**Background**

A grounds-care contractor mows parks, sports clubs and company lawns. It runs its own machines and pays for their repairs. It wants a battery robotic lawn mower that works alone on large lawns open to the sky. Its customers won't have boundary wires buried, and there is no mains supply at the lawn.

**Goals**

- Mow at least 450 m² an hour on straight runs, with neighbouring tracks overlapping by a tenth.
- Mow for 3 hours on a charge, and be back at work within 5 minutes of running flat.
- Cut at any height from 45 to 90 mm, set from the office.
- Climb a slope of 35 %.
- Report its position and faults over the mobile network.
- Notice people and obstacles, and stop if it touches one.
- Have worn cutting edges changed on site, with hand tools, within 10 minutes.

**Constraints**

- It passes a 750 mm garden gate and stands in a van bay 900 mm deep.
- It weighs no more than 25 kg, ready to mow.
- It works in rain and wet grass, and is left outdoors between jobs.
- IEC 60335-2-107 applies. The cutter must stand still within 2 seconds of a stop command, a lift or a knock.
- Volume is 2,000 a year, at a works cost of about 1,800 euros.
- The maker has its own assembly hall, toolroom, and machining and sheet-metal shops. Regional suppliers offer casting, forging, plastics and rubber moulding, extrusion, tube and wire work, springs, heat treatment, coating and circuit boards.

---

**What the lawn asks**

The area rate sets speed and width together. At 0.49 m/s, a cut 356 mm wide with a tenth of overlap gives 0.49 × 0.356 × 0.9 × 3,600 = about 570 m²/h, which leaves a fifth in hand. The overlap is only 36 mm, so position must be good to a few centimetres. A camera finds little to hold on to on plain grass. I choose a satellite receiver with correction data, its antenna under a dome at the highest point, and the same antenna serves the mobile modem.

The slope sets the drive. At the full 25 kg, 35 % takes 81 N, and I allow 23 N for rolling in grass. That is 104 N, or 7.4 N m at each of two wheels of 143 mm radius.

**Where disc, wheels and casters can go**

A steered front axle needs one more motor. With a 393 mm wheelbase and 30° of lock it still turns on a 680 mm radius, so it cannot turn into the next track. Two driven rear wheels and two free casters turn on the spot. The battery stands over the rear axle to load the driven wheels.

A cutter hung ahead of the casters would add about 356 mm to a 784 mm machine. The casters could then move back some 200 mm before they meet the wheels, which still leaves about 940 mm, over the 900 mm limit. The disc therefore lies between wheels and casters. Its blade tips run 46 mm inside the wheels' inner faces. A caster sweeps 86 mm about its swivel and clears the tips by 9 mm.

A rigid steel bar of the same sweep, 50 by 3 mm, would carry about 220 J at 3,000 rpm into a stone. Five swinging blades of about 5 g carry 5.5 J each and fold back. They lie on top of a 3 mm aluminium disc, which keeps them off the ground.

**Turning the wheels**

Each wheel has a 60 W brushless planetary gearmotor rated at 8 N m, 15 N m at peak, at 33 rpm. Its 15 mm shaft runs in a 6002 bearing 41 mm inboard of the tyre's middle, behind a lip seal. The shaft ends in a 12 mm hexagon, tapped M8. Taken as a 12 mm tube with an 8 mm bore, it sees 55 MPa at peak torque.

That small hexagon would press a plastic wheel with 15,000 / (2 × 24 × 3.46²) = 26 MPa at its corners. A stainless hub, 28.6 mm across flats, brings this down to 4.6 MPa. It is sawn from hexagon bar and broached, and lets the wheels be moulded in glass-filled polypropylene.

A welded caster fork needs several pieces and a welding jig. One 9.5 mm stainless rod, bent down one side of the roller, is stem and axle in one, and the cost aim decides for it. I estimate 230 MPa in it at the drives' peak push, still to be tested. The stem slides in acetal bushes. When the nose is lifted a caster falls 8 mm, and a Hall sensor loses the magnet on its top.

**A cutter that rises through a sealed floor**

Raising the whole chassis means moving 22 kg, so I raise only the cutter, about 3.3 kg. The 200 W motor turns the disc directly and gives 0.64 N m. It sits in an aluminium cup that leads its heat down to the guard plate. Milling that cup means starting from an 11 kg block, so at 2,000 a year it is die-cast, then drilled and reamed.

The cup rides on two 8 mm rods. A 10 × 2 mm lead screw stands in their plane. The cutter's 32 N hang about 66 mm ahead of it, which presses the upper and the lower pair of bushes, 34 mm apart, with 32 × 66 / 34 = 62 N a pair. At a friction of 0.3, raising takes about 70 N. The lift is rated at 200 N, and covers its 64 mm in about 19 seconds. The thread locks itself. A rubber bellows closes the floor round the motor.

Guard, disc and lift bridge are laser-cut aluminium, and so need no moulds.

**One tub, one lid, one loose shell**

The tub carries everything. It has about 0.35 m² of wall: some 2.4 kg in 2.5 mm cast aluminium, and 1.4 kg in 3.5 mm glass-filled polypropylene. I take the plastic, which also forms the motor ports, caster towers and screw bosses in one shot. The deck closes it with 16 screws on a sponge cord, and a membrane vent lets it breathe.

The shell must feel a touch, so it floats on four rubber posts, with magnets over Hall sensors. Thermoforming would leave six screw seats and two stop fins to be glued in. If a mould costs 80,000 euros and lasts five years, it adds 8 euros a mower, so I mould the shell in ASA. Four ultrasonic sensors look ahead and sideways, and a camera looks forward.

**Current, leads and stops**

I allow 150 W for average mowing, so 3 hours need 450 Wh. Three parallel strings of seven 5 Ah cells hold 378 Wh; four hold 504 Wh. Without mains at the lawn a charging dock is no use, so the pack lifts out by a handle from under a lid, past a spring catch.

The power board lies in the tub, close to the motors, and the navigation board on the deck under the top housing. One loom joins them. Different kinds of lead have different plugs, and the cutter's lead has slack for the lift. The stop button opens two switches in series in a relay loop, and cuts the drives without the computer.

The disc and blades have about 0.0058 kg m² of inertia. Braking at 18 A gives 1.15 N m, so they stop from 314 rad/s in 1.6 s.

**Building it and keeping it running**

Casters, lift, wheel drives and power board go into the open tub. The deck follows with its board, then the top housing with its leads plugged in, the cutter and wheels, the shell, the battery and last its lid. For service, the cutter is stopped and the battery lifted out first, as a welded relay contact could feed the power board past the power key. One screw then frees a wheel, four free the shell, and each blade hangs on one screw, reached from below.

**Against the brief**

- Area rate: met by calculation, 570 m²/h on straight runs against 450.
- Three hours: to be tested; 504 / 150 = 3.4 h.
- Back at work in 5 minutes: to be tested. The change needs no tools.
- Cutting height: range met, 38 to 102 mm for the 45 to 90 asked; setting it from the office is to be tested.
- 35 % slope: torque not yet shown. A straight climb takes 7.4 of 8 N m, but that rests on my 23 N for rolling, and the rated torque covers 31 N at most. Long wet grass, which may roll harder than I allow, is to be tested; above 31 N the wheels need stronger gearmotors. Grip is to be tested, as only the rear wheels drive.
- Position and fault reports: to be tested.
- Noticing obstacles: missed behind, as nothing looks backward; ahead and at the sides to be tested. A fifth ultrasonic sensor must look out through the shell's tail, on a slack lead with a plug, as the shell floats and comes off. Its seat there, and the lead's sealed way in to the navigation board, have still to be worked out.
- Stopping on touch: to be tested. At full speed the mower carries 2.7 J, and by my estimate the posts take about 0.6 J before the shell meets its stops. Backing up, the shell has 5 mm of travel instead of 8, and they take only 0.6 × (5 / 8)² = 0.23 J. Once a sensor sees something near, the controller therefore slows the mower to 0.1 m/s, and backward, where no sensor looks, it never lets it run faster. At that speed the mower carries 22 × 0.1² / 2 = 0.11 J; whether the posts take that while the drives still push needs a test.
- Edges changed in 10 minutes: to be tested.
- Gate: met, 676 of 750 mm.
- Van bay: met, 784 of 900 mm.
- Mass: 22 kg by estimate, to be weighed.
- Rain, wet grass and standing outdoors between jobs: to be tested.
- Cutter still within 2 s: missed when the tail alone is lifted or the mower is stopped with the power key, otherwise to be tested; 1.6 s calculated. The power key cuts the brake off from the battery, so the power board must also feed it from the slowing blade motor, which its circuit doesn't do yet. Until it does, and a test shows that this lasts to standstill, the stop button must be used first. A lift at the tail alone is left to the inertial sensor on the navigation board. It must allow a 35 % slope up or down, and so a tail (393 + 213) × 0.33 = 200 mm up on the level, and twice that, 400 mm, on a climb; Hall sensors must also feel the shell rise on its rear posts, and it is still open whether these stretch enough.
- IEC 60335-2-107: missed so far, and my largest risk. Posts guard the disc's two sides, but nothing stands at blade height ahead, between the casters, or behind, where something low can pass under the shell. Bars must hang from the tub ahead of the disc and behind it, and leave the casters room to swing; their reach and spacing, and the grass they flatten, need tests.
- Cost: not costed. The moulded tub and shell, bent caster rods and laser-cut plates serve it.

I also accept an uncut strip of 160 mm along walls. That distance is meant to keep feet away from the blades at the sides, but the side frames end 86 mm above the ground. A foot probe must show that the guard posts stop what passes under them, or more posts must be added.

The model that follows has neither the bars, the new sensors nor the brake's feed yet. They hold up the mower's release, and so do the tests of the brake's feed and of the slower approach.

design.py (build123d, millimetres) builds the pieces and their assembly, and ends with product, the parts list, where each made piece names the folder of its shop programs. Its other words: bodies: what moves as one, the first standing still; joins: how the copies of a body hold; joints: a tree, each at 0 in the pose drawn; stops: copies that meet at the end of a range; couples: gears, screws, belts and cables; followers: pushed along until they touch; rolls: how it runs on the floor; springs: their two ends; cables: drawn only; order: each copy with the way it comes from, and how far; show: about six seconds of the product at work; along: threaded on before the wire is fixed; bends: pressed aside as the other moves; limbs: a latch, tab or flap that bends as part of its piece; yearly: how many are made in a year; spec: the ratings, loads, sizes and flows of such a product; drives: what moves each axis; tools: tool points with their payload; unit: two parts of one bought reducer or screw. Part 1 of 4:

FILE: design.py
"""Robotic lawn mower. The nose points to -y, the robot's left is +x, the origin lies on the ground under the rear axle."""
import functools
import math
from bisect import bisect
from itertools import accumulate

from build123d import *


# ---- Axes
AXLE_Z, TYRE_W, WHEEL_X = 143, 55, 224  # the axle's height is the radius over the lugs; WHEEL_X is the wheel's inner face
SWIVEL_X, SWIVEL_Y, TRAIL, CASTER_R, CASTER_W = 165, -428, 35, 48, 70
CUTTER_Y, CUT_R, CUT_Z, CUT_LOW, CUT_HIGH = -210, 178, 56, 38, 102
WASHER_M6, SEAL_WASHER, SEAL_LIP = 1.6, 1, 0.15  # thicknesses, and how far a bonded seal's lip stands out
WALL, STOUT, DRAFT = 3, 3.5, 1  # walls of covers and of loaded mouldings; degrees
PILOT, FINE_PILOT = 3.3, 2.3  # for thread-forming screws 4.2 and 2.9
CORD, CORD_GROOVE, CORD_DEPTH = 5, 5, 3  # seals of sponge cord, squeezed by two fifths and soft enough not to bow the moulded flanges
GASKET_T, GASKET_GAP = 8, 5.4  # foam gaskets, squeezed by a third
RING_GROOVE = 1.15  # for O-rings of 1.5, squeezed by a quarter
MAGNET_D, MAGNET_H = 10, 3
SUNK_HEAD = {3: 6.7, 4: 9}  # the heads of countersunk screws, ISO 10642

# ---- Shell. A ring is (z at its front, rise a mm, half width in front, half width behind, front y, rear y, length of the round nose, of the round tail)
BOW_RINGS = [(70, 0, 260, 260, -569, -40, 160, 60), (216, 0.17, 234, 241, -536, -40, 132, 60), (250, 0.16, 218, 234, -501, -40, 118, 60),
             (258, 0.16, 192, 196, -472, -50, 98, 60), (280, 0.11, 170, 172, -452, -60, 80, 60)]
SILL_RINGS = [(72, 0, 272, 279, -556, -60, 167, 50), (111, 0.1, 269, 275, -552, -60, 165, 50), (140, 0.1, 229, 236, -515, -70, 138, 50)]
NOSE_RINGS = [(68, 0, 250, 250, -571, -300, 170, 50), (215, 0, 246, 246, -566, -300, 168, 50)]
NOSE_ROWS = [(-576, 113, 68, 144, 22), (-524, 160, 104, 206, 34)]  # y, half width at the foot and at the top, top z, corner radius
FENDER_ROWS = [(0, -270, 203, 395), (35, -270, 202.5, 394.8), (70, -270, 201, 394), (130, -268, 196, 389), (180, -262, 187, 376), (215, -251, 179, 359),
               (240, -234, 171, 342), (260, -209, 165, 325), (278, -182, 159, 307)]  # x, front y, rear y, top z
BUMPER_ROWS = [(0, 213, 139), (70, 211, 140), (130, 205, 143), (180, 191, 154), (215, 172, 173), (242, 140, 196)]  # x, rear y, z of the ledge
ROOF_Y, ROOF_Z, ROOF_R, ROOF_CROWN = -5, 92, 257, 24  # the barrel that tops the fenders
OPENING = (240, 0, 163, 163, -442, 84, 70, 85)
CRESCENT_Y, CRESCENT_R, CRESCENT_H = -66, 190, 4  # the raised step behind the lid
ARCH_Y, ARCH_R, ARCH_FRONT, ARCH_LIP, ARCH_LIP_X = -2, 152, -168, 9, 282
RIM_Z, NOSE_RIM, TAIL_RIM = 93, [(-600, 104), (-540, 102), (-440, 93)], [(151, 123), (240, 108)]  # y, z of the lower edge
GRIP = [(-308, 164), (-295, 199), (-187, 213), (-199, 179)]  # y, z of the hand hole
WING_BOLTS = [(-320, 182), (-174, 200)]
FRONT_POST, REAR_POST, BRACE_SCREW = (182, -357, 217), (155, 70, 255), (54, 100)  # x, y and the foot's z
POST_D, POST_H, POST_PLATE, BRACE_T, BRACE_W = 25, 55, 2, 3.04, 22
INSERT_HOLE, INSERT_L, POST_BOSS = 8.1, 12.7, 17  # for heat-set inserts M6, 8.7 over the knurl
SEAT_D, CLINCH_HOLE, BUMP_MAGNET = 17, 8.7, (176, -250, 252)
BUMP, SWAY = (-5, 8), 6  # the shell's travel forward, back and sideways, until its two fins meet their fences on the deck
FIN_L, FIN_ROOT_Z, FENCE_L, FENCE_H, FENCE_T = 56, 305, 15, 15, 2.6
FRONT_SEAT_Z, REAR_SEAT_Z = FRONT_POST[2] + POST_H, REAR_POST[2] + POST_H + BRACE_T

# ---- Collar horns
HORN_RINGS = [(250, 0.16, 211, 219, -485, -200, 112, 40), (268, 0.16, 207, 215, -481, -200, 110, 40), (287, 0.16, 177, 181, -457, -210, 86, 40)]
HORN_ENDS = [(106, -500), (112, -400), (150, -310), (240, -330), (240, -500)]
HORN_SCREW_Z = 297

# ---- Side frames. A row is x and the frame's corners (y, z); a wing station is y, outer x and z, crease x and z, root z
FRAME_X, FRAME_BLEND, GRIP_CHAMFER = 284, 5, 1.5
FRAME_ROWS = [(222, [(-392, 105), (-318, 248), (-142, 266), (-162, 105)]), (FRAME_X, [(-374, 112), (-306, 222), (-156, 244), (-176, 112)])]
WING_ROWS = [(-420, 250, 117, 244, 124, 129), (-372, 293, 120, 281, 131, 136), (-320, 319, 124, 303, 138, 143), (-245, 334, 131, 316, 148, 153), (-165, 337, 141, 318, 160, 165)]
WING_FOOT, FINGER_GAPS, FINGER_GAP, FINGER_TOP = 86, (-283, -243, -203), 18, 120
LINER_X, LINER_EAR_X = 216, 229

# ---- Chassis. An outline is (half width, front y, rear y, front radius, rear radius); the tub's is taken at its rim
TUB, TUB_DRAFT = (190, -467, 113, 44, 56), 1.5
TUB_RIM_Z, FLOOR_Z, TAIL_Z, BAY_Z, BAY_Y = 200, 140, 118, 108, -50
POD_X, POD_Y, BAND_Y, BAND_STEP = 76, 46, -406, 2  # the inner and rear faces of the wheel motors' housings, and the band across the floor's front
FLOOR_TOP, RIM_W, EAR_OUT = FLOOR_Z + STOUT, 7.5, 12
EAR_SIDE_Y, EAR_END_X = (-400, -290, -180, -62, 52), (-110, 0, 110)
EARS = [(s * (TUB[0] + EAR_OUT), y) for y in EAR_SIDE_Y for s in (1, -1)] + [(x, y) for x in EAR_END_X for y in (TUB[1] - EAR_OUT, TUB[2] + EAR_OUT)]
PEGS = [(55, TUB[1] - EAR_OUT), (-55, TUB[2] + EAR_OUT)]
EAR_SLOT, PEG_SLOT = (6.4, 4.8), (7, 4.3)  # the rear peg places the deck; the other holes are slots, as tub and deck shrink unlike
VENT = (-111, 75)
PLINTH = [(164, -442, 60), (164, -335, 10), (187, -315, 10), (187, 110, 53)]  # x, y, radius
PLINTH_Z, DECK_Z = 247, 250
TOP_SEAL = (147, -420, 63, 45, 58)
TOP_SCREW_SPOTS = [(156, -290), (156, -150), (156, -10), (85, -429), (60, 72)]
HATCH = (104, -299, -102, 60, 12)  # the lift and the looms rise through it
# P-clips: x and y of the lead, its diameter, and the side of the screw
CLIPS = {"left wheel": (140, -160, 7, 1), "right wheel": (-140, -160, 7, -1), "battery": (-160, -250, 8, -1), "cutter": (150, -326, 8, 1)}
CLIP_Z, CLIP_T, CLIP_W, CLIP_REACH = 157, 1.2, 10, 8

# ---- Wheel drives
PORT_X, PORT_D, PORT_OD, PORT_SCREWS = 202, 56.4, 64, [(y, z) for y in (-34, 34) for z in (-26, 26)]
GEARBOX_D, GEARBOX_L, GEARBOX_FLANGE, GEARBOX_PCD, WHEEL_MOTOR_L = 42, 66, 56, 47, 64
GEARBOX_SCREWS = [(GEARBOX_PCD / 2 * math.cos(a), GEARBOX_PCD / 2 * math.sin(a)) for a in (k * math.pi / 2 for k in range(4))]
AXLE_D, AXLE_HEX, AXLE_BEARING_D, AXLE_BEARING_W, AXLE_BEARING_Z, AXLE_SEAL_Z = 15, 12, 32, 9, 4, 14.5  # bearing 6002; heights from the port's face
AXLE_SEAT_D = AXLE_BEARING_D - 0.1
HUB_AF, HUB_BORE, HUB_L, HUB_Z, HUB_CHAMFER = 28.575, AXLE_HEX + 0.06, 24, 2, 1  # hexagon bar 1 1/8 inch; HUB_Z from the wheel's inner face

# ---- Drive wheels; z runs outward from the inner face
SPOKES, RIM_R, LIP_R, TYRE_R, LUGS, LUG_W, LUG_SPLIT = 5, 111.5, 114.5, 137, 16, 9, 23
WHEEL_FACE = [(14, 45), (70, 53), (108, 50)]  # r, z on the arc of its face
POCKET_FLOOR, WINDOW_R, WHEEL_WEB, HUB_RECESS, RIM_KEYS, SPOKE_ROUND = 23, 77, 4, 37, 10, 6
WHEEL_TURN = (30, 40)
TYRE_STRETCH, TREAD_STRETCH = 1.6, 0.9  # tyres and caster treads are moulded this much under their rims' radius
BARB_R, BARB_T, BARB_W = 114, 3, 110  # two arcs on the rim's inner edge, over which the tyre is stretched, keep it from walking off

# ---- Casters
ROD_D, ROD_BEND, CROOK_Z, LEG_X = 9.525, 14.3, 102, 49  # 3/8 inch rod
CASTER_CORE_R, CASTER_LIP_R, CASTER_RECESS = 41, 43.5, 9
CASTER_BEARING_D, CASTER_BEARING_W, PRESS = 22.225, 7.14, 0.1  # bearing R6; a moulded seat is so much tight, and a shoulder keeps its bearing or bush in
COLLAR_D, COLLAR_WALL, COLLAR_H, COLLAR_PIN = 15.875, 3.1, 8, 3
STEM_BUSH_D, STEM_BUSH_L, STEM_FLANGE_D, STEM_FLANGE_T = 12.7, 12.7, 17.5, 1.6  # flanged bushes 3/8 x 1/2 x 1/2 inch
STEM_BUSH_BORE = 9.8  # wide, so that the stem still falls by its weight when the seat has closed the bush
TOWER_GUSSETS, GUSSET_T = [(186.5, -392), (177, -449), (132, -463), (130, -388)], 2.8  # where the gussets of the left caster's tower end, three of them in the tub's wall
STEM_Z, TOWER_Z, DROP, POT_D, POT_H = 126, 166, 8, 16, 4.5  # a caster that leaves the ground drops, until the pot magnet on its stem meets the upper bush
STEM_TOP, CASTER_SEAT = TOWER_Z + STEM_FLANGE_T + DROP, CASTER_W / 2 - CASTER_RECESS

# ---- Cutter
DISC_R, DISC_T, BLADES, PIVOT_R, BLADE_T = 138, 3.04, 5, 127, 0.91
BLADE_ROOT, BLADE_TIP, BLADE_BACK, BLADE_HEEL, BEVEL, BEVEL_START = 10.5, 5, 2.5, 7.5, 20, 12
PIVOT_D, PIVOT_L, PIVOT_AF, PIVOT_HEAD = 7, 1.3, 11, 3.2  # the shouldered nut on which a blade swings all round
DISC_Z = CUT_Z - DISC_T
CUTTER_HUB_D, CUTTER_HUB_T, CUTTER_STEM_D, CUTTER_HUB_L, CUTTER_PCD, HUB_HOLE, PIVOT_HOLE = 64, 4, 22, 17, 50, 4.5, 5
SCREW_WELL_D, SCREW_WELL = 16, 4  # sinks the spindle's screw into the hub
SPINDLE_D, SPINDLE_END_D, KEY_W, KEY_TOP = 12, 10, 3, 6.4
GUARD_Z, GUARD_T, GUARD_W, GUARD_R, GUARD_STEP_X, GUARD_STEP, GUARD_BEND, BEND_R = 70, 3.04, 185, 202, 150, 10, 30, 3.2
GUARD_POST_R, GUARD_POST_ANGLES, GUARD_POST_L = 193, (-21, -7, 7, 21), 30
GUARD_POSTS = [(s * GUARD_POST_R * math.cos(math.radians(a)), GUARD_POST_R * math.sin(math.radians(a))) for s in (1, -1) for a in GUARD_POST_ANGLES]

# ---- Lift
CUP_Z, CUP_D, CUP_WALL, CUP_FLANGE_Z, CAST_DRAFT = GUARD_Z + GUARD_T, 80, 2.5, 196, 1.5
CUP_SKIRT, CUP_SCREW_R, CUP_TAP, CUP_DRILL, MOTOR_PEG = 9, 33, 8.2, 10.8, (0, 28)
BUSH_D, SPINDLE_SEAL_D, MOTOR_HOLE, NUT_HOLE, LEAD_IN = 10, 22, 5.5, 3.4, 0.5
CUP_FLANGE = [(-56, -22), (-76, 60), (-76, 86), (76, 86), (76, 60), (56, -22), (18, -82), (-18, -82)]
BLADE_MOTOR_D, BLADE_MOTOR_L, BLADE_MOTOR_PITCH = 70, 88, 40
BLADE_MOTOR_SCREWS = [(x * BLADE_MOTOR_PITCH / 2, y * BLADE_MOTOR_PITCH / 2) for x in (-1, 1) for y in (-1, 1)]
GUIDE_D, GUIDE_X, GUIDE_LOW, GUIDE_HIGH = 7.938, 60, 186, 229  # 5/16 inch rod
LEAD_Y, HOME_Y, NUT_SCREW_X = 66, -68, 11  # the lead screw stands between the guide rods, in their plane
SOCKET_Z, BRIDGE_Z = GUIDE_LOW - 1 - (CUT_Z - CUT_LOW), GUIDE_HIGH + 1 + (CUT_HIGH - CUT_Z)
BRIDGE_X, BRIDGE_FOOT, BRIDGE_FOOT_Z, BRIDGE_Y, BRIDGE_T = 92, 24, 157, (-28, 94), 3.04
BRIDGE_SCREWS = [(s * (BRIDGE_X + 16), y) for s in (1, -1) for y in (-14, 80)]
LIFT_MOTOR_D, LIFT_MOTOR_PITCH, LEAD_D, LEAD, LEAD_L = 37, 22, 10, 2, 112
LIFT_MOTOR_SCREWS = [(x * LIFT_MOTOR_PITCH / 2, LEAD_Y + y * LIFT_MOTOR_PITCH / 2) for x in (-1, 1) for y in (-1, 1)]
CUFF_R, CUFF_H, FOLD_R, BELLOWS_T, FOLDS, BAND_W, BEAD = 48, 8, (44.6, 55), 1.2, 5, 4.8, 1.5

# ---- Top module
TOP_RINGS = [(DECK_Z - 10, 0, 146, 146, -419, 62, 60, 70), (303, 0, 143, 143, -413, 60, 58, 69), (366, 0, 133, 133, -384, 56, 52, 66), (383, 0, 93, 93, -345, 28, 35, 45)]
TOP_Z, BROW_Y, BROW_Z, BROW_RISE = TOP_RINGS[-1][0], -384, 362, 0.2
FRONT_SCOOP = [(-420, 30, 174, 60, 152, 312, 38), (-335, 70, 143, 85, 127, 329, 17)]  # y, inner and outer x at the top, at the foot, z of the foot, radius
SIDE_SCOOP = [(150, -256, -166, -237, -209, 314, 10), (98, -238, -192, -234, -208, 321, 10)]  # x, then as above with y
FRONT_EAR, SIDE_EAR, SONAR_D, SONAR_FLANGE, TONGUE_W = (106, -337.5, 348), (98, -220, 338), 17, 21, 26
WINDOW_Y, WINDOW_Z, WINDOW_W, WINDOW_H, CAMERA_D = -386, 337, 88, 36, 16
LOUVRES = [(-152 + 20 * k + 5 * row, 319 + 9 * row + 4 * k) for row in range(3) for k in range(3)]  # y, z
LOUVRE_L, LOUVRE_W, LOUVRE_ANGLE, LOUVRE_DEPTH = 17, 3.5, 12, 1.5
SPEAKER, SPEAKER_D, OPEN_LOUVRES = LOUVRES[4], 45, LOUVRES[1::3]  # only the three louvres within the rim of the waterproof speaker go through
BUTTON_Y, BUTTON_L, BUTTON_W, BUTTON_RISE, BUTTON_TRAVEL = -309, 62, (88, 106), 17, 2.5
BUTTON_GAP, BUTTON_CLEAR, BUTTON_FALL = 1.5, 4.5, 0.1  # beside and under the button; the floor of its well falls to the front, where it is open
STEM_X, STEM_D, STEM_L, STEM_TOP_Z, STEM_RING, SPRING_Z, SPRING_TOP_Z, YOKE_T = 24, 6, 40, 385, 1.35, 375, 388.5, 1.21
STEM_END_Z, STEM_TUBE_Z = STEM_TOP_Z - STEM_L, STEM_TOP_Z - BUTTON_TRAVEL  # the button stops on the stems' guides, high under its cap
BUTTON_SPRING = {"wire": 0.8, "outer": 13.5, "active_coils": 3, "free_length": 24, "fitted_length": SPRING_TOP_Z - SPRING_Z}
KEYS, KEY_D, KEY_TRAVEL, KEY_DEPTH = {"power": (-55, -72), "start": (-25, -72)}, 16, 2.5, 33  # panel push buttons under the lid
KEY_CORD, KEY_RING = 1, 0.75  # an O-ring under each key's flange, squeezed by a quarter, keeps the rain on the rim out of the housing
STRIP_Y, STRIP_L, STRIP_W, STRIP_H = -359, 98, 24, 4
DOME_Y, DOME_R, DOME_Z, DOME_TOP, DOME_SEAL_R = -186, 75, 403, 428, 73.5
DOME_SCREW_R, ANTENNA_SCREW_R, BASE_SEAL_R, GROUND_R, GROUND_T = 57, 30, 63.25, 64, 1.21
LID_RINGS = [(340, 0, 137, 137, -200, 65, 40, 78), (372, 0, 135, 135, -200, 63, 40, 77), (TOP_Z, 0, 96, 96, -190, 34, 30, 52)]
LID_Y, LID_Z, BAY_RIM_Z, LID_OPEN = -88, 352, 350, 100
KEY_Z = BAY_RIM_Z + KEY_RING
HINGE_Y, HINGE_Z, HINGE_HALF, LUG_T, HINGE_D = -84, 386, 74, 4, 4
HINGE_L = 2 * (HINGE_HALF + LUG_T + 0.4)
HINGE_BAR = [(-4, -5), (-3.85, 2), (-1.3, 7), (9, 7), (14, -5)]  # y, z from the pin
LID_VENTS, LID_VENT_PITCH, LID_VENT_W, LID_MAGNET = 27, 8, 3.4, (119, -20)
LID_NOTCH, LID_NOTCH_Z = (13, 42, 80, 4, 4), 374

# ---- Battery; y runs from its parting, z from its foot
PACK_HALF, PACK_H, PACK_FRONT, PACK_BACK, PACK_WALL, PACK_Y, PACK_Z = 100, 139, 64, 16, 2.5, 18, 186
PACK_HANDLE, PACK_GRIP = [(-90, 120), (-64, 186), (64, 186), (90, 120)], [(-50, 143), (-46, 166), (46, 166), (50, 143)]
PACK_PANEL = [(-62, 76), (-62, 128), (62, 128), (62, 76)]
PACK_SCREWS = [(s * x, z) for x, z in ((84, 16), (84, 123), (62, 159)) for s in (1, -1)]
CELLS, CELLS_Z, PLUG_Y, SOCKET_SCREW_X = (156, 74.6, 104), 17, -7, 28
WELL = (PACK_HALF + 0.6, PACK_Y - PACK_FRONT - 0.6, PACK_Y + PACK_BACK + 0.6, 1.5, 1.5)
SLEEVE = (PACK_HALF + 6.5, PACK_Y - PACK_FRONT - 8, PACK_Y + PACK_BACK + 6.5, 7, 7)
SLEEVE_Z, UPSTAND, PACK_LAP = PLINTH_Z + GASKET_GAP, 4, 2
SUMP_Z, REST_X, DRAIN, DRAIN_D, SPOUT_D = PACK_Z - 5, 70, (51, 22), 6, 9.5  # the pack stands on ribs, over a floor that drains through the tub
PIPE_D, PIPE_MOUTH, PIPE_SEAT, PIPE_RIM = 32, 12, 28.4, 2  # a rim on each standpipe holds its gasket
# ribs in the shaft lead the pack into its well, and the rear ones stop its raised panel if it is the wrong way round
PACK_RIB_FRONT, PACK_RIB_REAR, PACK_RIB_SIDE, PACK_RIB_Z = 94, 40, (-30, 18), (285, 300)
CATCH_AT, CATCH_W, CATCH_T, CATCH_FOOT, CATCH_L, CATCH_BEND, CATCH_OPEN = (77, -68, 374), 22, 0.76, 11.5, 50, 72, 8  # a leaf over the pack's shoulder
CATCH_HOLES = [(5, y) for y in (-6, 6)]  # along the leaf and across it

# ---- Boards: size, screws about the middle, and the middle of the underside
PCB_T = 1.6
MAIN_BOARD, MAIN_AT = (220, 132), (0, -374, FLOOR_TOP + 12)
MAIN_CORNERS, MAIN_STANDOFFS = [(x, y) for x in (-104, 104) for y in (-60, 60)], [(x, y) for x in (-47, 47) for y in (-23, 23)]
NAV_BOARD, NAV_AT, NAV_SCREWS = (180, 110), (0, -335, 261), [(x, y) for x in (-84, 84) for y in (-49, 33)]
STOP_BOARD, STOP_AT, STOP_SCREWS = (90, 72), (0, -329, 331.1), [(x, y) for x in (-39, 39) for y in (-14, 30)]
HALL_BOARD, HALL_SCREWS, HALL_SENSOR = (44, 18), [(-18, 0), (18, 0)], (0, 4)
BUMP_OFFSET = 9  # a bump sensor stands behind its magnet, so that a knock in front raises its field and one behind lowers it
BUMP_BOARD, DROP_BOARD = (BUMP_MAGNET[0] - HALL_SENSOR[1], BUMP_MAGNET[1] + BUMP_OFFSET, 234), (SWIVEL_X - HALL_SENSOR[1], SWIVEL_Y, 185)
HOME_BOARD = (0, CUTTER_Y + HOME_Y - HALL_SENSOR[1], 160)
# Leads that differ have plugs that differ, and only the Molex kinds carry more than 5 V. A plug is what it is, its grams, and its length, width and height with its header
PLUGS = {"Supply plug": ("Mega-Fit header and latched plug, 6 ways, 23 A a way", 14, (18.3, 12.4, 28)), "Cutter plug": ("Mini-Fit Plus header and latched plug, 12 ways, 13 A a way", 9, (26.4, 9.6, 23)),
         "Power plug": ("Mini-Fit Plus header and latched plug, 8 ways, 13 A a way", 6, (18, 9.6, 23)), "Lift plug": ("Mini-Fit Jr header and latched plug, 6 ways, 9 A a way", 4.5, (13.8, 9.6, 23)),
         "Loom plug": ("Micro-Fit header and latched plug, 8 ways, 5 A a way", 3, (15.6, 7.4, 17.6)), "Key plug": ("Micro-Fit header and latched plug, 6 ways, 5 A a way", 2.3, (12.6, 7.4, 17.6)),
         "Stop plug": ("Micro-Fit header and latched plug, 4 ways, 5 A a way", 1.7, (9.6, 7.4, 17.6)), "Camera plug": ("JST XH header and keyed plug, 5 ways, 3 A", 1, (14.9, 5.75, 9.8)),
         "Signal plug": ("JST XH header and keyed plug, 4 ways, 3 A", 0.8, (12.4, 5.75, 9.8)), "Hall plug": ("JST XH header and keyed plug, 3 ways, 3 A", 0.6, (9.9, 5.75, 9.8)),
         "Speaker plug": ("JST XH header and keyed plug, 2 ways, 3 A", 0.5, (7.4, 5.75, 9.8)),
         "Satellite plug": ("SMA jack for boards and screwed crimp plug for RG174", 5, (9, 9, 25)), "Cellular plug": ("SMB jack for boards and snap-on crimp plug for RG174", 4, (7, 7, 22))}
# each lead's plug, and where it stands on its board
MAIN_SOCKETS = {"battery": ("Supply plug", -94, -13), "cutter": ("Cutter plug", 0, 55), "left wheel": ("Power plug", 77, 55), "right wheel": ("Power plug", -77, 55), "lift": ("Lift plug", 40, 55),
                "loom": ("Loom plug", -40, 55), "left drop": ("Hall plug", 22, -8), "right drop": ("Hall plug", -22, -8), "home": ("Hall plug", 0, -8)}
NAV_SOCKETS = {"top loom": ("Loom plug", -22, 47), "keys": ("Key plug", -41, 47), "stop": ("Stop plug", 18, 47), "camera": ("Camera plug", 0, -47), "speaker": ("Speaker plug", 38, 48),
               "left front": ("Signal plug", 76, 48), "right front": ("Signal plug", -76, 48), "left side": ("Signal plug", 58, 48), "right side": ("Signal plug", -58, 48),
               "left bump": ("Hall plug", 72, 36), "right bump": ("Hall plug", -72, 36), "left aerial": ("Cellular plug", 62, 22), "right aerial": ("Satellite plug", -64, 22)}
HALL_PADS, STOP_PADS = (6, -5), (18, 30)
# the stop switches trip 0.8 into their stroke; the yoke stands 0.5 above them and presses them in by 2
SWITCH_X, SWITCH_PINS, SWITCH_PLUNGER_X, SWITCH_H, SWITCH_TRAVEL = 8, (-4.25, 0, 4.25), -1.5, 7.4, 3.2


UP, DOWN, LEFT, RIGHT, FORE, AFT = (0, 0, 1), (0, 0, -1), (1, 0, 0), (-1, 0, 0), (0, -1, 0), (0, 1, 0)
BASE = (Align.CENTER, Align.CENTER, Align.MIN)


def tan(degrees):
    return math.tan(math.radians(degrees))


def quarter(a, b, n, count=8):
    """Points at even steps on a quarter of a full ellipse, from (a, 0) to (0, b), and the step; n = 2 is a plain ellipse."""
    fine = [(a * max(math.cos(t), 0) ** (2 / n), b * math.sin(t) ** (2 / n)) for t in (k * math.pi / 800 for k in range(401))]
    run = [0, *accumulate(math.dist(p, q) for p, q in zip(fine, fine[1:]))]
    points = [(a, 0)]
    for s in (run[-1] * k / count for k in range(1, count)):
        i = bisect(run, s) - 1
        points.append(tuple(p + (q - p) * (s - run[i]) / (run[i + 1] - run[i]) for p, q in zip(fine[i], fine[i + 1])))
    return points + [(0, b)], run[-1] / count


def bow(points, start, end, step):
    return Edge.make_spline([Vector(p) for p in points], [Vector(v).normalized() * step for v in (start, end)], parameters=list(range(len(points))), scale=False)


def ring(z, rise, half_front, half_rear, front, rear, nose, tail, n):
    """A level or tilted outline: a round nose, two straight sides and a round tail."""
    def at(x, y):
        return Vector(x, y, z + rise * (y - front))

    flank, ends = at(half_front, front + nose) - at(half_rear, rear - tail), []
    for way, half, base, depth in ((1, half_front, front + nose, nose), (-1, half_rear, rear - tail, tail)):
        side, step = quarter(half, depth, n)
        points = [at(way * x, base - way * y) for x, y in side] + [at(-way * x, base - way * y) for x, y in side[-2::-1]]
        ends.append(bow(points, (flank.X, way * flank.Y, way * flank.Z), (flank.X, -way * flank.Y, -way * flank.Z), step))
    return Wire([ends[0], Edge.make_line(ends[0] @ 1, ends[1] @ 0), ends[1], Edge.make_line(ends[1] @ 1, ends[0] @ 0)])


def mitres(line):
    """For each corner of an open line, the step that moves its stretches 1 to their left."""
    left = [((p[1] - q[1]) / math.dist(p, q), (q[0] - p[0]) / math.dist(p, q)) for p, q in zip(line, line[1:])]
    return [((a[0] + b[0]) / (k := 1 + a[0] * b[0] + a[1] * b[1]), (a[1] + b[1]) / k) for a, b in zip([left[0], *left], [*left, left[-1]])]


def inset(line, w):
    return [(x + w * dx, y + w * dy) for (x, y), (dx, dy) in zip(line, mitres(line))]


def shrunk(corners, w):
    """A closed outline, listed clockwise, drawn in by w."""
    return inset([corners[-1], *corners, corners[0]], -w)[1:-1]


def lofted(*wires):
    return Solid.make_loft(list(wires), ruled=True)


def stack(rings, n, w=0.0):
    """The solid through a list of rings, with a crease at each; with w, the room inside a wall of that thickness, open below."""
    flank = [(r[2], r[0] + r[1] * r[6]) for r in rings]
    steps = mitres([*flank, (0, flank[-1][1])])[:-1]
    steps[0] = (steps[0][0], -1)
    return lofted(*[ring(z + w * dz - w * dx * rise, rise, a + w * dx, b + w * dx, front - w * dx, rear + w * dx, nose + w * dx, tail + w * dx, n)
                    for (z, rise, a, b, front, rear, nose, tail), (dx, dz) in zip(rings, steps)])


def outline(plane, corners, radius=0):
    """A closed outline on a plane, with one corner radius, or one for each corner."""
    radii = radius if isinstance(radius, (list, tuple)) else [radius] * len(corners)
    face = Face(Wire.make_polygon([(*p, 0) for p in corners]))
    for p, r in zip(corners, radii):
        if r:
            face = face.fillet_2d(r, [face.vertices().sort_by_distance((*p, 0))[0]])
    return plane * face.outer_wire()


def level(z):
    return Plane.XY.offset(z)


def front_plane(y):
    return Plane.XZ.offset(-y)


def plan(size, z, grow=0.0):
    """A rounded oblong (half width, front y, rear y, front radius, rear radius) at height z."""
    half, front, rear, r_front, r_rear = size[0] + grow, size[1] - grow, size[2] + grow, size[3] + grow, size[4] + grow
    return outline(level(z), [(-half, front), (-half, rear), (half, rear), (half, front)], (r_front, r_rear, r_rear, r_front))


def tray(size, z0, z1, grow=0.0, draft=DRAFT):
    """That oblong from z0 to z1, narrowing by the draft on the way; a negative draft widens it."""
    return lofted(plan(size, z0, grow), plan(size, z1, grow - abs(z1 - z0) * tan(draft)))


def prism(wire, way):
    return Solid.extrude(Face(wire), Vector(way))


def across(corners, radius=0, reach=500):
    """A side view's outline (y, z), drawn right across the robot."""
    return prism(outline(Plane.YZ.offset(-reach), corners, radius), (2 * reach, 0, 0))


def both(shape):
    return [shape, shape.mirror(Plane.YZ)]


def sides(*spots):
    return [(s * p[0], *p[1:]) for p in spots for s in (1, -1)]


def circle_of(r, count, start=0):
    return [(r * math.cos(a), r * math.sin(a)) for a in (math.radians(start + 360 * k / count) for k in range(count))]


def cone(at, d, length, way=UP, draft=DRAFT):
    """A round boss or core pin, d across at its start; it narrows along way, or widens if the draft is negative."""
    return Solid.make_cone(d / 2, d / 2 - length * tan(draft), length, Plane(at, z_dir=way))


def rod(at, d, length, way=UP):
    return Solid.make_cylinder(d / 2, length, Plane(at, z_dir=way))


def pilot(at, d, depth, way=UP):
    """The cored hole for a thread-forming screw."""
    return cone(at, d, depth, way, 0.55)


def block(x0, x1, y0, y1, z0, z1):
    return Solid.make_box(x1 - x0, y1 - y0, z1 - z0, Plane((x0, y0, z0)))


def rib(a, b, z0, z1, t=2.2, draft=0.6):
    """A drafted rib from a to b (x, y), t thick at its root z0."""
    length, way = math.dist(a, b), (b[0] - a[0], b[1] - a[1], 0)
    return lofted(*[outline(Plane((*a, z), x_dir=way, z_dir=UP), [(g, g - t / 2), (g, t / 2 - g), (length - g, t / 2 - g), (length - g, g - t / 2)])
                    for z, g in ((z0, 0), (z1, abs(z1 - z0) * tan(draft)))])


def turned(*profile):
    """A solid of revolution about z through the corners (r, z)."""
    return Solid.revolve(Face(outline(Plane.XZ, profile)), 360, Axis.Z)


def tapped_hole(d, drill, thread, depth):
    """A blind tapped hole that runs up from z = 0."""
    return turned((0, 0), (d / 2, 0), (d / 2, thread), (drill / 2, thread), (drill / 2, depth - 0.3 * drill), (0, depth))


def sunk_hole(d, screw, depth):
    """A hole that runs up from z = 0, countersunk there for a screw of that size."""
    head = SUNK_HEAD[screw] / 2
    return turned((0, 0), (head, 0), (d / 2, head - d / 2), (d / 2, depth), (0, depth))


def hexagon(flats, z0, z1, draft=0.0):
    return lofted(*[outline(level(z), circle_of((flats / 2 - abs(z - z0) * tan(draft)) / math.cos(math.pi / 6), 6)) for z in (z0, z1)])


def facing(at, way):
    """The place that stands a piece's z axis along way."""
    return Plane(at, z_dir=way, x_dir=AFT if way[0] else LEFT).location


# ---- The shell and its trim. A body takes w: 0 gives the outside, a wall's thickness the room inside it.
def fender(w):
    """Both wheel arches and the tail between them."""
    rows, wires = [(-x, *rest) for x, *rest in FENDER_ROWS[:0:-1]] + FENDER_ROWS, []
    for k, (x, *sizes) in enumerate(rows):
        a, b = rows[max(k - 1, 0)], rows[min(k + 1, len(rows) - 1)]
        out = [(b[i] - a[i]) / (b[0] - a[0]) for i in (1, 2, 3)]
        shift = -math.copysign(w, x) * (abs(x) / FENDER_ROWS[-1][0]) ** 6
        front, rear, top = (v + way * w * math.hypot(1, slope) + shift * slope for v, way, slope in zip(sizes, (1, -1, -1), out))
        foot, lean = 60 - w, tan(DRAFT) * x / FENDER_ROWS[-1][0]
        side, step = quarter((rear - front) / 2, top - foot, 2.45)
        arch = [(u * (1 - 0.025 * v / (top - foot)), v) for u, v in side]
        points = [(x + shift + lean * (AXLE_Z + 60 - foot - v), (front + rear) / 2 + u, foot + v) for u, v in arch + [(-u, v) for u, v in arch[-2::-1]]]
        wires.append(Wire([bow(points, (-lean, -0.025, 1), (lean, -0.025, -1), step), Edge.make_line(points[-1], points[0])]))
    return Solid.make_loft(wires)


def roof(w):
    low, end = ROOF_Z - ROOF_R + w, ROOF_Z - ROOF_R + w + ROOF_CROWN
    crown = Edge.make_three_point_arc((-300, ROOF_Y, end), (0, ROOF_Y, low), (300, ROOF_Y, end))
    rest = Wire.make_polygon([crown @ 1, (300, ROOF_Y, ROOF_Z), (-300, ROOF_Y, ROOF_Z), crown @ 0], close=False)
    return Solid.revolve(Face(Wire([crown, *rest.edges()])), 360, Axis((0, ROOF_Y, ROOF_Z), LEFT))


def nose(w):
    steps = [outline(front_plane(y), [(-foot + 1.3 * w, 64 - w), (-half + 1.3 * w, top - 1.55 * w), (half - 1.3 * w, top - 1.55 * w), (foot - 1.3 * w, 64 - w)], (0, r - w, r - w, 0))
             for y, foot, half, top, r in NOSE_ROWS]
    return lofted(*steps) & stack(NOSE_RINGS, 2.6, w)


def bumper(w):
    wires = []
    for x, y, z in [(-x, *rest) for x, *rest in BUMPER_ROWS[:0:-1]] + BUMPER_ROWS:
        y, z = y - w * (1 + (x / 260) ** 4), z - 0.45 * w
        wires.append(outline(Plane.YZ.offset(x), [(y + 3, 74 - w), (y, z), (y - 45, z + 36), (y - 70, 74 - w)]))
    return Solid.make_loft(wires)


def crescent(w):
    return roof(w - CRESCENT_H) & cone((0, CRESCENT_Y, 310 - w), 2 * (CRESCENT_R + 3 - w), 45, UP, 8) & block(-200, 200, 55 + w, 200, 300, 400)


def arch_points(grow):
    """The front, top and rear of a wheel arch's arc."""
    return [(ARCH_Y + (ARCH_R + grow) * math.cos(math.radians(a)), AXLE_Z + (ARCH_R + grow) * math.sin(math.radians(a))) for a in (160, 90, 2)]


def arch_lip(w):
    wires = []
    for x, grow in ((245 - w, ARCH_LIP + 2 - w), (ARCH_LIP_X - w, ARCH_LIP - w)):
        start, top, end = arch_points(grow)
        line, arc = [[(x + tan(DRAFT) * (AXLE_Z + 60 - z), y, z) for y, z in points]
                     for points in ([end, (end[0] + 2, 80 - w), (ARCH_FRONT - 2 - grow, 80 - w), (ARCH_FRONT + 6 - grow, AXLE_Z), start], (start, top, end))]
        wires.append(Wire([*Wire.make_polygon(line, close=False).edges(), Edge.make_three_point_arc(*arc)]))
    return lofted(*wires)


@functools.cache
def shell_body(w=0.0):
    return stack(BOW_RINGS, 2.75, w).fuse(stack(SILL_RINGS, 3, w)).fuse(nose(w)).fuse(fender(w) & roof(w)).fuse(bumper(w)).fuse(crescent(w), *both(arch_lip(w)))


def under_shell(lift=0.0):
    """All that lies below the shell's lower edge and inside its wheel arches."""
    start, top, end = arch_points(lift)
    line = [end, *[(y + lift, z + lift) for y, z in TAIL_RIM], (700, TAIL_RIM[-1][1] + lift), (700, -100), (-700, -100), (-700, NOSE_RIM[0][1] + lift),
            *[(y, z + lift) for y, z in NOSE_RIM], (ARCH_FRONT - lift, RIM_Z + lift), (ARCH_FRONT + 6 - lift, AXLE_Z), start]
    edges = [*Wire.make_polygon([(-500, *p) for p in line], close=False).edges(), Edge.make_three_point_arc(*[(-500, *p) for p in (start, top, end)])]
    return prism(Wire(edges), (1000, 0, 0))


def opening(grow=0.0):
    z, rise, a, b, front, rear, nose_l, tail = OPENING
    return lofted(*[ring(z + h, rise, a + g, b + g, front - g, rear + g, nose_l + g, tail + g, 3.2) for h, g in ((0, grow), (150, grow + 3))])


def hand_hole(x0, x1, grow=0.0, draft=DRAFT):
    """The grip through side frame, shell and liner; it widens outward."""
    return lofted(*[outline(Plane.YZ.offset(x), shrunk(GRIP, -(g := grow + (x - FRAME_X) * tan(draft))), 7 + g) for x in (x0, x1)])


SHELL_SEATS = sides((*FRONT_POST[:2], FRONT_SEAT_Z), (*REAR_POST[:2], REAR_SEAT_Z), (*BRACE_SCREW, REAR_SEAT_Z))


def seat_wells(w=0.0):
    return [cone((x, y, z + STOUT - w), SEAT_D + 2 * w * WALL / STOUT, 45, UP, -DRAFT) for x, y, z in SHELL_SEATS]


def shell_side_holes():
    return [hand_hole(LINER_X + 6, 330), *[rod((LINER_X + 6, y, z), 6.6, 108, LEFT) for y, z in WING_BOLTS]]


@functools.cache
def make_shell():
    magnets = sides(BUMP_MAGNET)
    fins = [cone((x, y, z), 13.5, 60, UP, -0.6) + rib((x, y - FIN_L / 2), (x, y + FIN_L / 2), FIN_ROOT_Z, z, 2.8) - cone((x, y, z), 9, 60, UP, 0.6) for x, y, z in magnets]
    with BuildPart() as shell:
        add(shell_body())
        add(shell_body(STOUT).cut(*seat_wells(STOUT), *fins), mode=Mode.SUBTRACT)
        add([under_shell(), opening()], mode=Mode.SUBTRACT)
        add([*seat_wells(), *[rod(at, 6.6, 5) for at in SHELL_SEATS], *[rod(at, MAGNET_D + 0.1, MAGNET_H) for at in magnets]], mode=Mode.SUBTRACT)
        add([side for hole in shell_side_holes() for side in both(hole)], mode=Mode.SUBTRACT)
    return shell.part


def horn_body(w=0.0):
    ends = lofted(*[outline(level(z), shrunk(HORN_ENDS, w + g)) for z, g in ((243 - w, -6), (330, 8))])
    z, rise, a, b, front, rear, nose_l, tail = OPENING
    inner = lofted(*[ring(z + h, rise, a + g, b + g, front - g, rear + g, nose_l + g, tail + g, 3.2) for h, g in ((-10, w + 1.5), (110, w + 4.5))])
    return (stack(HORN_RINGS, 2.75, w) & ends) - inner


def horn_well(w=0.0):
    return cone((*FRONT_POST[:2], HORN_SCREW_Z - w), 14 + 2 * w, 20, UP, -DRAFT)


@functools.cache
def make_left_horn():
    foot = (*FRONT_POST[:2], FRONT_SEAT_Z + STOUT)
    with BuildPart() as horn:
        add(horn_body())
        add([horn_body(2.5) - horn_well(2.5), shell_body()], mode=Mode.SUBTRACT)
        add(cone(foot, 12, HORN_SCREW_Z - 1 - foot[2], UP, -0.6))
        add([horn_well(), cone(foot, 7, 30, UP, 0.5)], mode=Mode.SUBTRACT)
    return horn.part


def make_right_horn():
    return mirror(make_left_horn(), Plane.YZ)


def frame_body(w=0.0):
    frame = lofted(*[outline(Plane.YZ.offset(x - w), shrunk(corners, w), (0, 22 - w, 6 - w, 0)) for x, corners in FRAME_ROWS])
    return frame.fillet(FRAME_BLEND - w, frame.faces().sort_by(Axis.X)[-1].edges().sort_by(Axis.Z)[1:])


def wing_body(w=0.0):
    wires, last = [], len(WING_ROWS) - 1
    for k, (y, x, z, crease_x, crease_z, root_z) in enumerate(WING_ROWS):
        a, b = WING_ROWS[max(k - 1, 0)], WING_ROWS[min(k + 1, last)]
        sweep = w * (math.hypot(1, (b[1] - a[1]) / (b[0] - a[0])) - 1)
        line = inset([(x + 1 - sweep, WING_FOOT - w), (x - sweep, z), (crease_x - sweep, crease_z), (230 - w, root_z + 3)], w)
        plane = Plane((0, y + 8 - w, 0), x_dir=(1, -0.026, 0), z_dir=(-0.026, -1, 0)) if k == last else front_plane(y)
        wires.append(outline(plane, [*line, (230 - w, WING_FOOT - w)]))
    return Solid.make_loft(wires)


@functools.cache
def side_body(w=0.0):
    return frame_body(w).fuse(wing_body(w))


@functools.cache
def make_left_wing():
    with BuildPart() as wing:
        add(side_body())
        add(side_body(WALL).cut(hand_hole(200, 300, WALL), *[cone((200, y, z), 11.5, 90, LEFT, -0.55) for y, z in WING_BOLTS]), mode=Mode.SUBTRACT)
        add([shell_body(), hand_hole(200, 300), hand_hole(FRAME_X - 3, FRAME_X + 1, GRIP_CHAMFER, 45), *[cone((200, y, z), 8.1, 90, LEFT, 0.55) for y, z in WING_BOLTS]], mode=Mode.SUBTRACT)
        add([across([(y - FINGER_GAP / 2, 0), (y - FINGER_GAP / 2, FINGER_TOP), (y + FINGER_GAP / 2, FINGER_TOP), (y + FINGER_GAP / 2, 0)], (0, 4, 4, 0)) for y in FINGER_GAPS], mode=Mode.SUBTRACT)
    return wing.part


def make_right_wing():
    return mirror(make_left_wing(), Plane.YZ)


@functools.cache
def make_left_liner():
    """Closes the hand hole from inside, and backs the side frame's two bolts."""
    with BuildPart() as liner:
        add([hand_hole(LINER_X, FRAME_X, WALL), *[cone((LINER_EAR_X, y, z), 12, 50, LEFT, -DRAFT) for y, z in WING_BOLTS]])
        add(facing((LINER_EAR_X, 0, 0), LEFT) * rib(*WING_BOLTS, 50, 1, 3.6))
        add([hand_hole(LINER_X + WALL, 300), *[cone((LINER_EAR_X, y, z), 6.4, 60, LEFT, -0.55) for y, z in WING_BOLTS]], mode=Mode.SUBTRACT)
        add(shell_body(STOUT), mode=Mode.INTERSECT)
    return liner.part


def make_right_liner():
    return mirror(make_left_liner(), Plane.YZ)


BRACE_HOLES = sorted(sides(REAR_POST[:2], BRACE_SCREW))


def make_brace():
    """Ties the shell's tail to both rear posts"""
    with BuildPart() as brace:
        with BuildSketch():
            with BuildLine() as middle:
                FilletPolyline(*BRACE_HOLES, radius=20)
            add(Face(middle.wire().offset_2d(BRACE_W / 2)))
            with Locations(*sides(REAR_POST[:2])):
                Circle(3.3, mode=Mode.SUBTRACT)
            with Locations(*sides(BRACE_SCREW)):
                Circle(CLINCH_HOLE / 2, mode=Mode.SUBTRACT)
        extrude(amount=BRACE_T)
    return brace.part


# ---- The top module
def brow_z(y):
    return BROW_Z + BROW_RISE * (y - BROW_Y)


def brow(lift):
    """All that lies above the slope on which button and light strip stand, with that slope raised by lift."""
    return across([(BROW_Y - 60, brow_z(BROW_Y - 60) + lift), (BROW_Y + 160, brow_z(BROW_Y + 160) + lift), (BROW_Y - 60, 470)])


def scoop(rows, w, plane):
    """A sensor's scoop, from its mouth to its back, which leans for draft."""
    return lofted(*[outline(plane(at, k * w), shrunk([(a, 400), (b, 400), (foot_b, foot), (foot_a, foot)], -w), (0, 0, r + w, r + w)) for k, (at, a, b, foot_a, foot_b, foot, r) in enumerate(rows)])


def front_back(y, back=0.0):
    return Plane((0, y + back - tan(1.5) * (FRONT_EAR[2] + 12), 0), x_dir=LEFT, z_dir=(0, -1, tan(1.5)))


def side_back(x, back):
    return Plane((x - back + tan(1.5) * (SIDE_EAR[2] + 12), 0, 0), x_dir=AFT, z_dir=(1, 0, tan(1.5)))


def tongue():
    """The raised pad on which a front sensor sits."""
    x, y, z = FRONT_EAR
    corners = [(x - TONGUE_W / 2, z - TONGUE_W / 2 - 1), (x - TONGUE_W / 2 + 1, 410), (x + TONGUE_W / 2 - 1, 410), (x + TONGUE_W / 2, z - TONGUE_W / 2 - 1)]
    return lofted(*[outline(front_back(y, back), shrunk(corners, -back / 3), (r := TONGUE_W / 2 - 1 + back / 3, 0, 0, r)) for back in (0, 3)])


def scoops(w):
    front = scoop(FRONT_SCOOP, w, front_back)
    return both(front if w else front - tongue()) + both(scoop(SIDE_SCOOP, w, side_back))


def window_frame(y, grow):
    half, high = WINDOW_W / 2 + grow, WINDOW_H / 2 + grow
    return outline(front_plane(y), [(-half, WINDOW_Z - high), (-half, WINDOW_Z + high), (half, WINDOW_Z + high), (half, WINDOW_Z - high)], 10 + grow)


def window_recess():
    return lofted(window_frame(WINDOW_Y - 60, 2), window_frame(WINDOW_Y, 0))


def window_backing(w):
    half, low, lean = WINDOW_W / 2 + w, WINDOW_Z - WINDOW_H / 2 - w, tan(0.6)
    corners = [(-half, low), (-half - 1.5, 390), (half + 1.5, 390), (half, low)]
    return lofted(*[outline(Plane((0, y - lean * WINDOW_Z, 0), x_dir=LEFT, z_dir=(0, -1, lean)), shrunk(corners, -g), (10 + w + g, 0, 0, 10 + w + g)) for y, g in ((WINDOW_Y - 60, 2), (WINDOW_Y + w, 0))])


def button_plan(z, grow, ahead=0):
    (front, rear), half = BUTTON_W, BUTTON_L / 2
    front -= ahead * (rear - front) / BUTTON_L
    corners = [(-front / 2, BUTTON_Y - half - ahead), (-rear / 2, BUTTON_Y + half), (rear / 2, BUTTON_Y + half), (front / 2, BUTTON_Y - half - ahead)]
    return outline(level(z), shrunk(corners, -grow), 8 + grow)


def well_z(y):
    """The floor of the button's well, which runs out onto the brow."""
    mouth = BUTTON_Y - BUTTON_L / 2 - BUTTON_GAP
    return brow_z(mouth) + BUTTON_FALL * (y - mouth)


def under_button(lift):
    """All that lies below that floor, with the floor raised by lift."""
    return across([(y, z) for y in (BUTTON_Y - 80, BUTTON_Y + 80) for z in (300, well_z(y) + lift)[::1 if y < BUTTON_Y else -1]])


def button_well(w):
    return lofted(button_plan(BROW_Z, BUTTON_GAP + w, 20), button_plan(400, BUTTON_GAP + 0.6 + w, 20)) - under_button(-w)


def battery_step(w):
    y, z = LID_Y - 1 - w, BAY_RIM_Z - w
    return across([(y + 0.5, z), (y - 0.25, 400), (200, 400), (200, z)])


@functools.cache
def top_body(w=0.0):
    form = stack(TOP_RINGS, 4, w).cut(brow(-w * math.hypot(1, BROW_RISE))).cut(*scoops(w)).cut(battery_step(w)).cut(button_well(w))
    return form.cut(window_backing(w)) if w else form


def sleeve(w):
    """The battery's shaft, which hangs from the rim under the lid."""
    return tray(SLEEVE, DECK_Z - 0.3 * w, 360, w, -0.6)


def front_openings():
    """What the front slide forms: the window's recess, the camera's hole and two sensor seats."""
    seats = [piece for x, y, z in sides(FRONT_EAR) for piece in (rod((x, y + 8, z), SONAR_D, 9, FORE), cone((x, y, z), SONAR_FLANGE + 0.6, 4, FORE, -DRAFT))]
    return [window_recess(), rod((0, WINDOW_Y + 8, WINDOW_Z), CAMERA_D + 0.1, 9, FORE), *seats]


FLANK_LEAN = (TOP_RINGS[1][2] - TOP_RINGS[2][2]) / (TOP_RINGS[2][0] - TOP_RINGS[1][0])


def flank_x(z, depth):
    return TOP_RINGS[1][2] - FLANK_LEAN * (z - TOP_RINGS[1][0]) - depth * math.hypot(1, FLANK_LEAN)


def side_openings(through):
    """What the left slide forms: a sensor seat, the louvres and the hinge pin's hole; through lists the louvres that are open."""
    x, y, z = SIDE_EAR
    floor = prism(outline(front_plane(-200), [(100, 300), (100, 370), *[(flank_x(at, LOUVRE_DEPTH), at) for at in (370, 300)]]), (0, 150, 0))
    with BuildSketch(Plane.YZ.offset(128)) as slot:
        SlotOverall(LOUVRE_L, LOUVRE_W, rotation=LOUVRE_ANGLE)
    louvres = {at: Pos(0, *at) * Solid.extrude(slot.sketch.face(), Vector(20, 0, 0)) for at in LOUVRES}
    return [rod((x - 8, y, z), SONAR_D, 9, LEFT), cone(SIDE_EAR, SONAR_FLANGE + 0.6, 4, LEFT, -DRAFT), rod((HINGE_HALF - 1, HINGE_Y, HINGE_Z), HINGE_D - 0.05, LUG_T + 3, LEFT),
            *[louvre if at in through else louvre - floor for at, louvre in louvres.items()]]

def pack_ribs():
    half, front, rear = WELL[0] + 0.2, WELL[1] - 0.2, WELL[2] + 0.2
    lines = [((PACK_RIB_FRONT, front), (PACK_RIB_FRONT, SLEEVE[1] - 2)), ((PACK_RIB_REAR, rear), (PACK_RIB_REAR, SLEEVE[2] + 2)), *[((half, y), (SLEEVE[0] + 2, y)) for y in PACK_RIB_SIDE]]
    ramp = tray(WELL, PACK_RIB_Z[0], PACK_RIB_Z[1] + 1, 0.3, -30)
    return [side for a, b in lines for side in both(rib(a, b, SLEEVE_Z, PACK_RIB_Z[1], 2.4) - ramp)]


def hinge_lug():
    profile = [(HINGE_Y - 6, BAY_RIM_Z - 1), (HINGE_Y - 5.2, HINGE_Z + 5), (HINGE_Y + 5.2, HINGE_Z + 5), (HINGE_Y + 7, BAY_RIM_Z - 1)]
    taper = rib((HINGE_HALF + 0.4 + LUG_T / 2, HINGE_Y - 20), (HINGE_HALF + 0.4 + LUG_T / 2, HINGE_Y + 20), BAY_RIM_Z - 2, HINGE_Z + 8, LUG_T + 0.4)
    return across(profile, (0, 5, 5, 0)) & taper


STEMS = [(s * STEM_X, BUTTON_Y) for s in (1, -1)]
STOP_BOSSES = [(STOP_AT[0] + x, STOP_AT[1] + y, STOP_AT[2] + PCB_T) for x, y in STOP_SCREWS]
DOME_SCREWS, ANTENNA_SCREWS = circle_of(DOME_SCREW_R, 4, 45), circle_of(ANTENNA_SCREW_R, 4)
TOP_SCREWS = sides(*TOP_SCREW_SPOTS)
CATCH_SCREWS = [(CATCH_AT[0] - aside, CATCH_AT[1] + along, CATCH_AT[2]) for along, aside in CATCH_HOLES]


def strip_guide(grow):
    return tray((28, STRIP_Y - 1.5, STRIP_Y + 1.5, 1, 1), brow_z(STRIP_Y) + 2, STOP_AT[2] + 13, grow)


@functools.cache
def make_top_housing():
    guide_z, (speaker_y, speaker_z) = STEM_END_Z + STEM_RING, SPEAKER
    bosses = [cone(at, 6.6, 48, UP, -0.6) for at in STOP_BOSSES] + [cone((*at, guide_z), STEM_D + 4.5, SPRING_Z - guide_z, UP, -0.6) for at in STEMS]
    pads = [cone((x, y, BAY_RIM_Z - MAGNET_H - 2), MAGNET_D + 4, 4, UP, -DRAFT) for x, y in sides(LID_MAGNET)]
    pads += [rib((flank_x(speaker_z, WALL + 2.5), y), (TOP_RINGS[1][2], y), speaker_z + 20, speaker_z - 2) for y in (speaker_y + s * (SPEAKER_D / 2 + 1.3) for s in (1, -1))]  # place the speaker
    with BuildPart() as housing:
        add([top_body(), tray(TOP_SEAL, DECK_Z, DECK_Z + STOUT, 16)])
        add(top_body(WALL).cut(sleeve(WALL) - block(-200, 200, -200, 200, 0, SLEEVE_Z), *bosses, *pads), mode=Mode.SUBTRACT)
        add(tray(SLEEVE, BAY_RIM_Z - 1, BAY_RIM_Z + UPSTAND, WALL + 0.6))  # keeps the rain on the rim out of the battery's shaft
        add([block(-200, 200, -500, 200, 200, DECK_Z), sleeve(0)], mode=Mode.SUBTRACT)
        add([*both(hinge_lug()), *pack_ribs()])
        add([cone((*at, SPRING_Z - 3), d, top - SPRING_Z + 3) for at in STEMS for d, top in ((BUTTON_SPRING["outer"] + 2, SPRING_Z), (STEM_D + 4.5, STEM_TUBE_Z))])
        add([stay for x, y, z in CATCH_SCREWS for stay in (cone((x, y, z), 7, z - BAY_RIM_Z + 1, DOWN, -0.6), rib((x, y - 8), (x, y + 6), BAY_RIM_Z - 1, z - 4))])
        add([*front_openings(), *side_openings(OPEN_LOUVRES), *[hole.mirror(Plane.YZ) for hole in side_openings([])], strip_guide(0.2)], mode=Mode.SUBTRACT)
        add([rod((*at, BAY_RIM_Z), KEY_D + 0.2, WALL, DOWN) for at in KEYS.values()], mode=Mode.SUBTRACT)
        add([rod((*at, DECK_Z), 4.6, STOUT) for at in TOP_SCREWS] + [pilot(at, FINE_PILOT, 18) for at in STOP_BOSSES] + [pilot(at, FINE_PILOT, 18, DOWN) for at in CATCH_SCREWS], mode=Mode.SUBTRACT)
        add([rod((*at, guide_z), STEM_D + 0.2, STEM_TUBE_Z - guide_z) for at in STEMS] + [rod((x, y, BAY_RIM_Z), MAGNET_D + 0.1, MAGNET_H, DOWN) for x, y in sides(LID_MAGNET)], mode=Mode.SUBTRACT)
        add([rod((x, DOME_Y + y, TOP_Z), d, WALL, DOWN) for spots, d in ((DOME_SCREWS + ANTENNA_SCREWS, 3.4), ([(0, 0)], 14)) for x, y in spots], mode=Mode.SUBTRACT)
    return housing.part


def lid_body(w=0.0):
    bar = lofted(*[outline(Plane((s * (HINGE_HALF - 0.2 - 1.3 * w), HINGE_Y, HINGE_Z), x_dir=AFT, z_dir=(1, 0, s * tan(DRAFT))), [(y, z - 2 * w * (z < 0)) for y, z in shrunk(HINGE_BAR, 0.55 * w)]) for s in (-1, 1)])
    return stack(LID_RINGS, 3.6, w).fuse(bar) - tray(LID_NOTCH, LID_NOTCH_Z - w, TOP_Z + 2, w, -10)


def lid_vents():
    return [block(x - LID_VENT_W / 2, x + LID_VENT_W / 2, 40, 80, LID_Z + 9, LID_Z + 17) for x in ((k - (LID_VENTS - 1) / 2) * LID_VENT_PITCH for k in range(LID_VENTS))]


def lid_pin_hole():
    return rod((HINGE_HALF - 6, HINGE_Y, HINGE_Z), HINGE_D + 0.3, 7, LEFT)


@functools.cache
def make_lid():
    magnets = [(x, y, BAY_RIM_Z) for x, y in sides(LID_MAGNET)]
    with BuildPart() as lid:
        add(lid_body())
        add(lid_body(WALL), mode=Mode.SUBTRACT)
        add(across([(LID_Y, LID_Z + 6), (LID_Y, 400), (100, 400), (100, LID_Z), (LID_Y + 10, LID_Z)]), mode=Mode.INTERSECT)
        add([(cone(at, 13.5, 40, UP, -0.6) - cone(at, 9, 40, UP, 0.6)) & stack(LID_RINGS, 3.6, 1) for at in magnets])
        add([rod(at, MAGNET_D + 0.1, MAGNET_H) for at in magnets], mode=Mode.SUBTRACT)
        add([*both(block(HINGE_HALF, HINGE_HALF + LUG_T + 1.2, LID_Y - 1, HINGE_Y + 8, LID_Z, 400)), *both(lid_pin_hole()), *lid_vents()], mode=Mode.SUBTRACT)
    return lid.part


def make_hinge_pin():
    """Its end that goes in last is knurled, and bites into the lug."""
    with BuildPart() as pin:
        Cylinder(HINGE_D / 2, HINGE_L)
        chamfer(pin.edges().filter_by(GeomType.CIRCLE), 0.4)
    return pin.part


def make_dome_base():
    top, inner = DOME_Z - TOP_Z, GROUND_R + 2
    with BuildPart() as base:
        add(turned((7, 0), (inner + WALL, 0), (inner + WALL + 0.5, top - WALL), (DOME_R - 0.5, top - WALL), (DOME_R + 2, 0), (DOME_R + 5, 0), (DOME_R + 2.2, top),
                   (inner + 0.5, top), (inner, WALL), (7, WALL)))
        for r, z in ((DOME_SEAL_R, top - RING_GROOVE), (BASE_SEAL_R, 0)):  # O-ring grooves
            add(rod((0, 0, z), 2 * r + 2, RING_GROOVE) - rod((0, 0, z), 2 * r - 2, RING_GROOVE), mode=Mode.SUBTRACT)
        with Locations(*DOME_SCREWS, *ANTENNA_SCREWS):
            Hole(1.7)
    return base.part


def dome_body(w=0.0):
    top = DOME_TOP - DOME_Z - w
    with BuildPart() as body:
        with BuildSketch(Plane.XZ):
            with BuildLine():
                Polyline((0, top), (0, -w), (DOME_R + 0.4 - 1.3 * w, -w), (DOME_R - 1.3 * w, 5 - 0.5 * w))
                TangentArc((0, top), (DOME_R - 1.3 * w, 5 - 0.5 * w), tangent=(1, 0))
            make_face()
        revolve()
    return body.part


DOME_FOOT = TOP_Z + WALL + GROUND_T - DOME_Z


def make_dome():
    with BuildPart() as dome:
        add(dome_body())
        add(dome_body(WALL), mode=Mode.SUBTRACT)
        add([cone((*at, DOME_FOOT), 6.2, 12 - DOME_FOOT, UP, -0.6) for at in DOME_SCREWS])
        add([pilot((*at, DOME_FOOT), FINE_PILOT, 24) for at in DOME_SCREWS], mode=Mode.SUBTRACT)
    return dome.part


def make_ground_plane():
    """Under the satellite antenna"""
    with BuildPart() as plate:
        with BuildSketch():
            Circle(GROUND_R)
            Circle(7, mode=Mode.SUBTRACT)
            with Locations(*DOME_SCREWS, *ANTENNA_SCREWS):
                Circle(1.7, mode=Mode.SUBTRACT)
        extrude(amount=GROUND_T)
    return plate.part


def button_body(w=0.0):
    cap = lofted(button_plan(BROW_Z + 10, -w), button_plan(410, -1.5 - w)) - brow(BUTTON_RISE - w)
    return cap if w else cap.fillet(3, cap.faces().sort_by(Axis.Z)[-1].edges()) - under_button(BUTTON_CLEAR)


def make_stop_button():
    with BuildPart() as button:
        add(button_body())
        seats = [Pos(*at) * rib(a, b, SPRING_TOP_Z + 6, SPRING_TOP_Z, 1.7) for at in STEMS for a, b in zip(circle_of(8, 4)[:2], circle_of(8, 4)[2:])]  # for the springs
        add(button_body(2.5).cut(*seats, *[cone((*at, STEM_TOP_Z), 8, 12, UP, -0.55) for at in STEMS]), mode=Mode.SUBTRACT)
        add([rod((*at, STEM_TOP_Z), 4, 6.5) for at in STEMS], mode=Mode.SUBTRACT)  # for heat-set inserts M3
    return button.part


def make_button_yoke():
    """Keeps the button in, and presses both stop switches"""
    with BuildPart() as yoke:
        with BuildSketch():
            SlotCenterToCenter(2 * STEM_X, 11)
            with Locations(*sides((STEM_X, 0))):
                Circle(1.6, mode=Mode.SUBTRACT)
        extrude(amount=YOKE_T)
    return yoke.part


def make_button_spring():
    with BuildPart() as spring:
        Cylinder(BUTTON_SPRING["outer"] / 2, BUTTON_SPRING["fitted_length"], align=BASE)
        Hole(BUTTON_SPRING["outer"] / 2 - BUTTON_SPRING["wire"])
    return spring.part
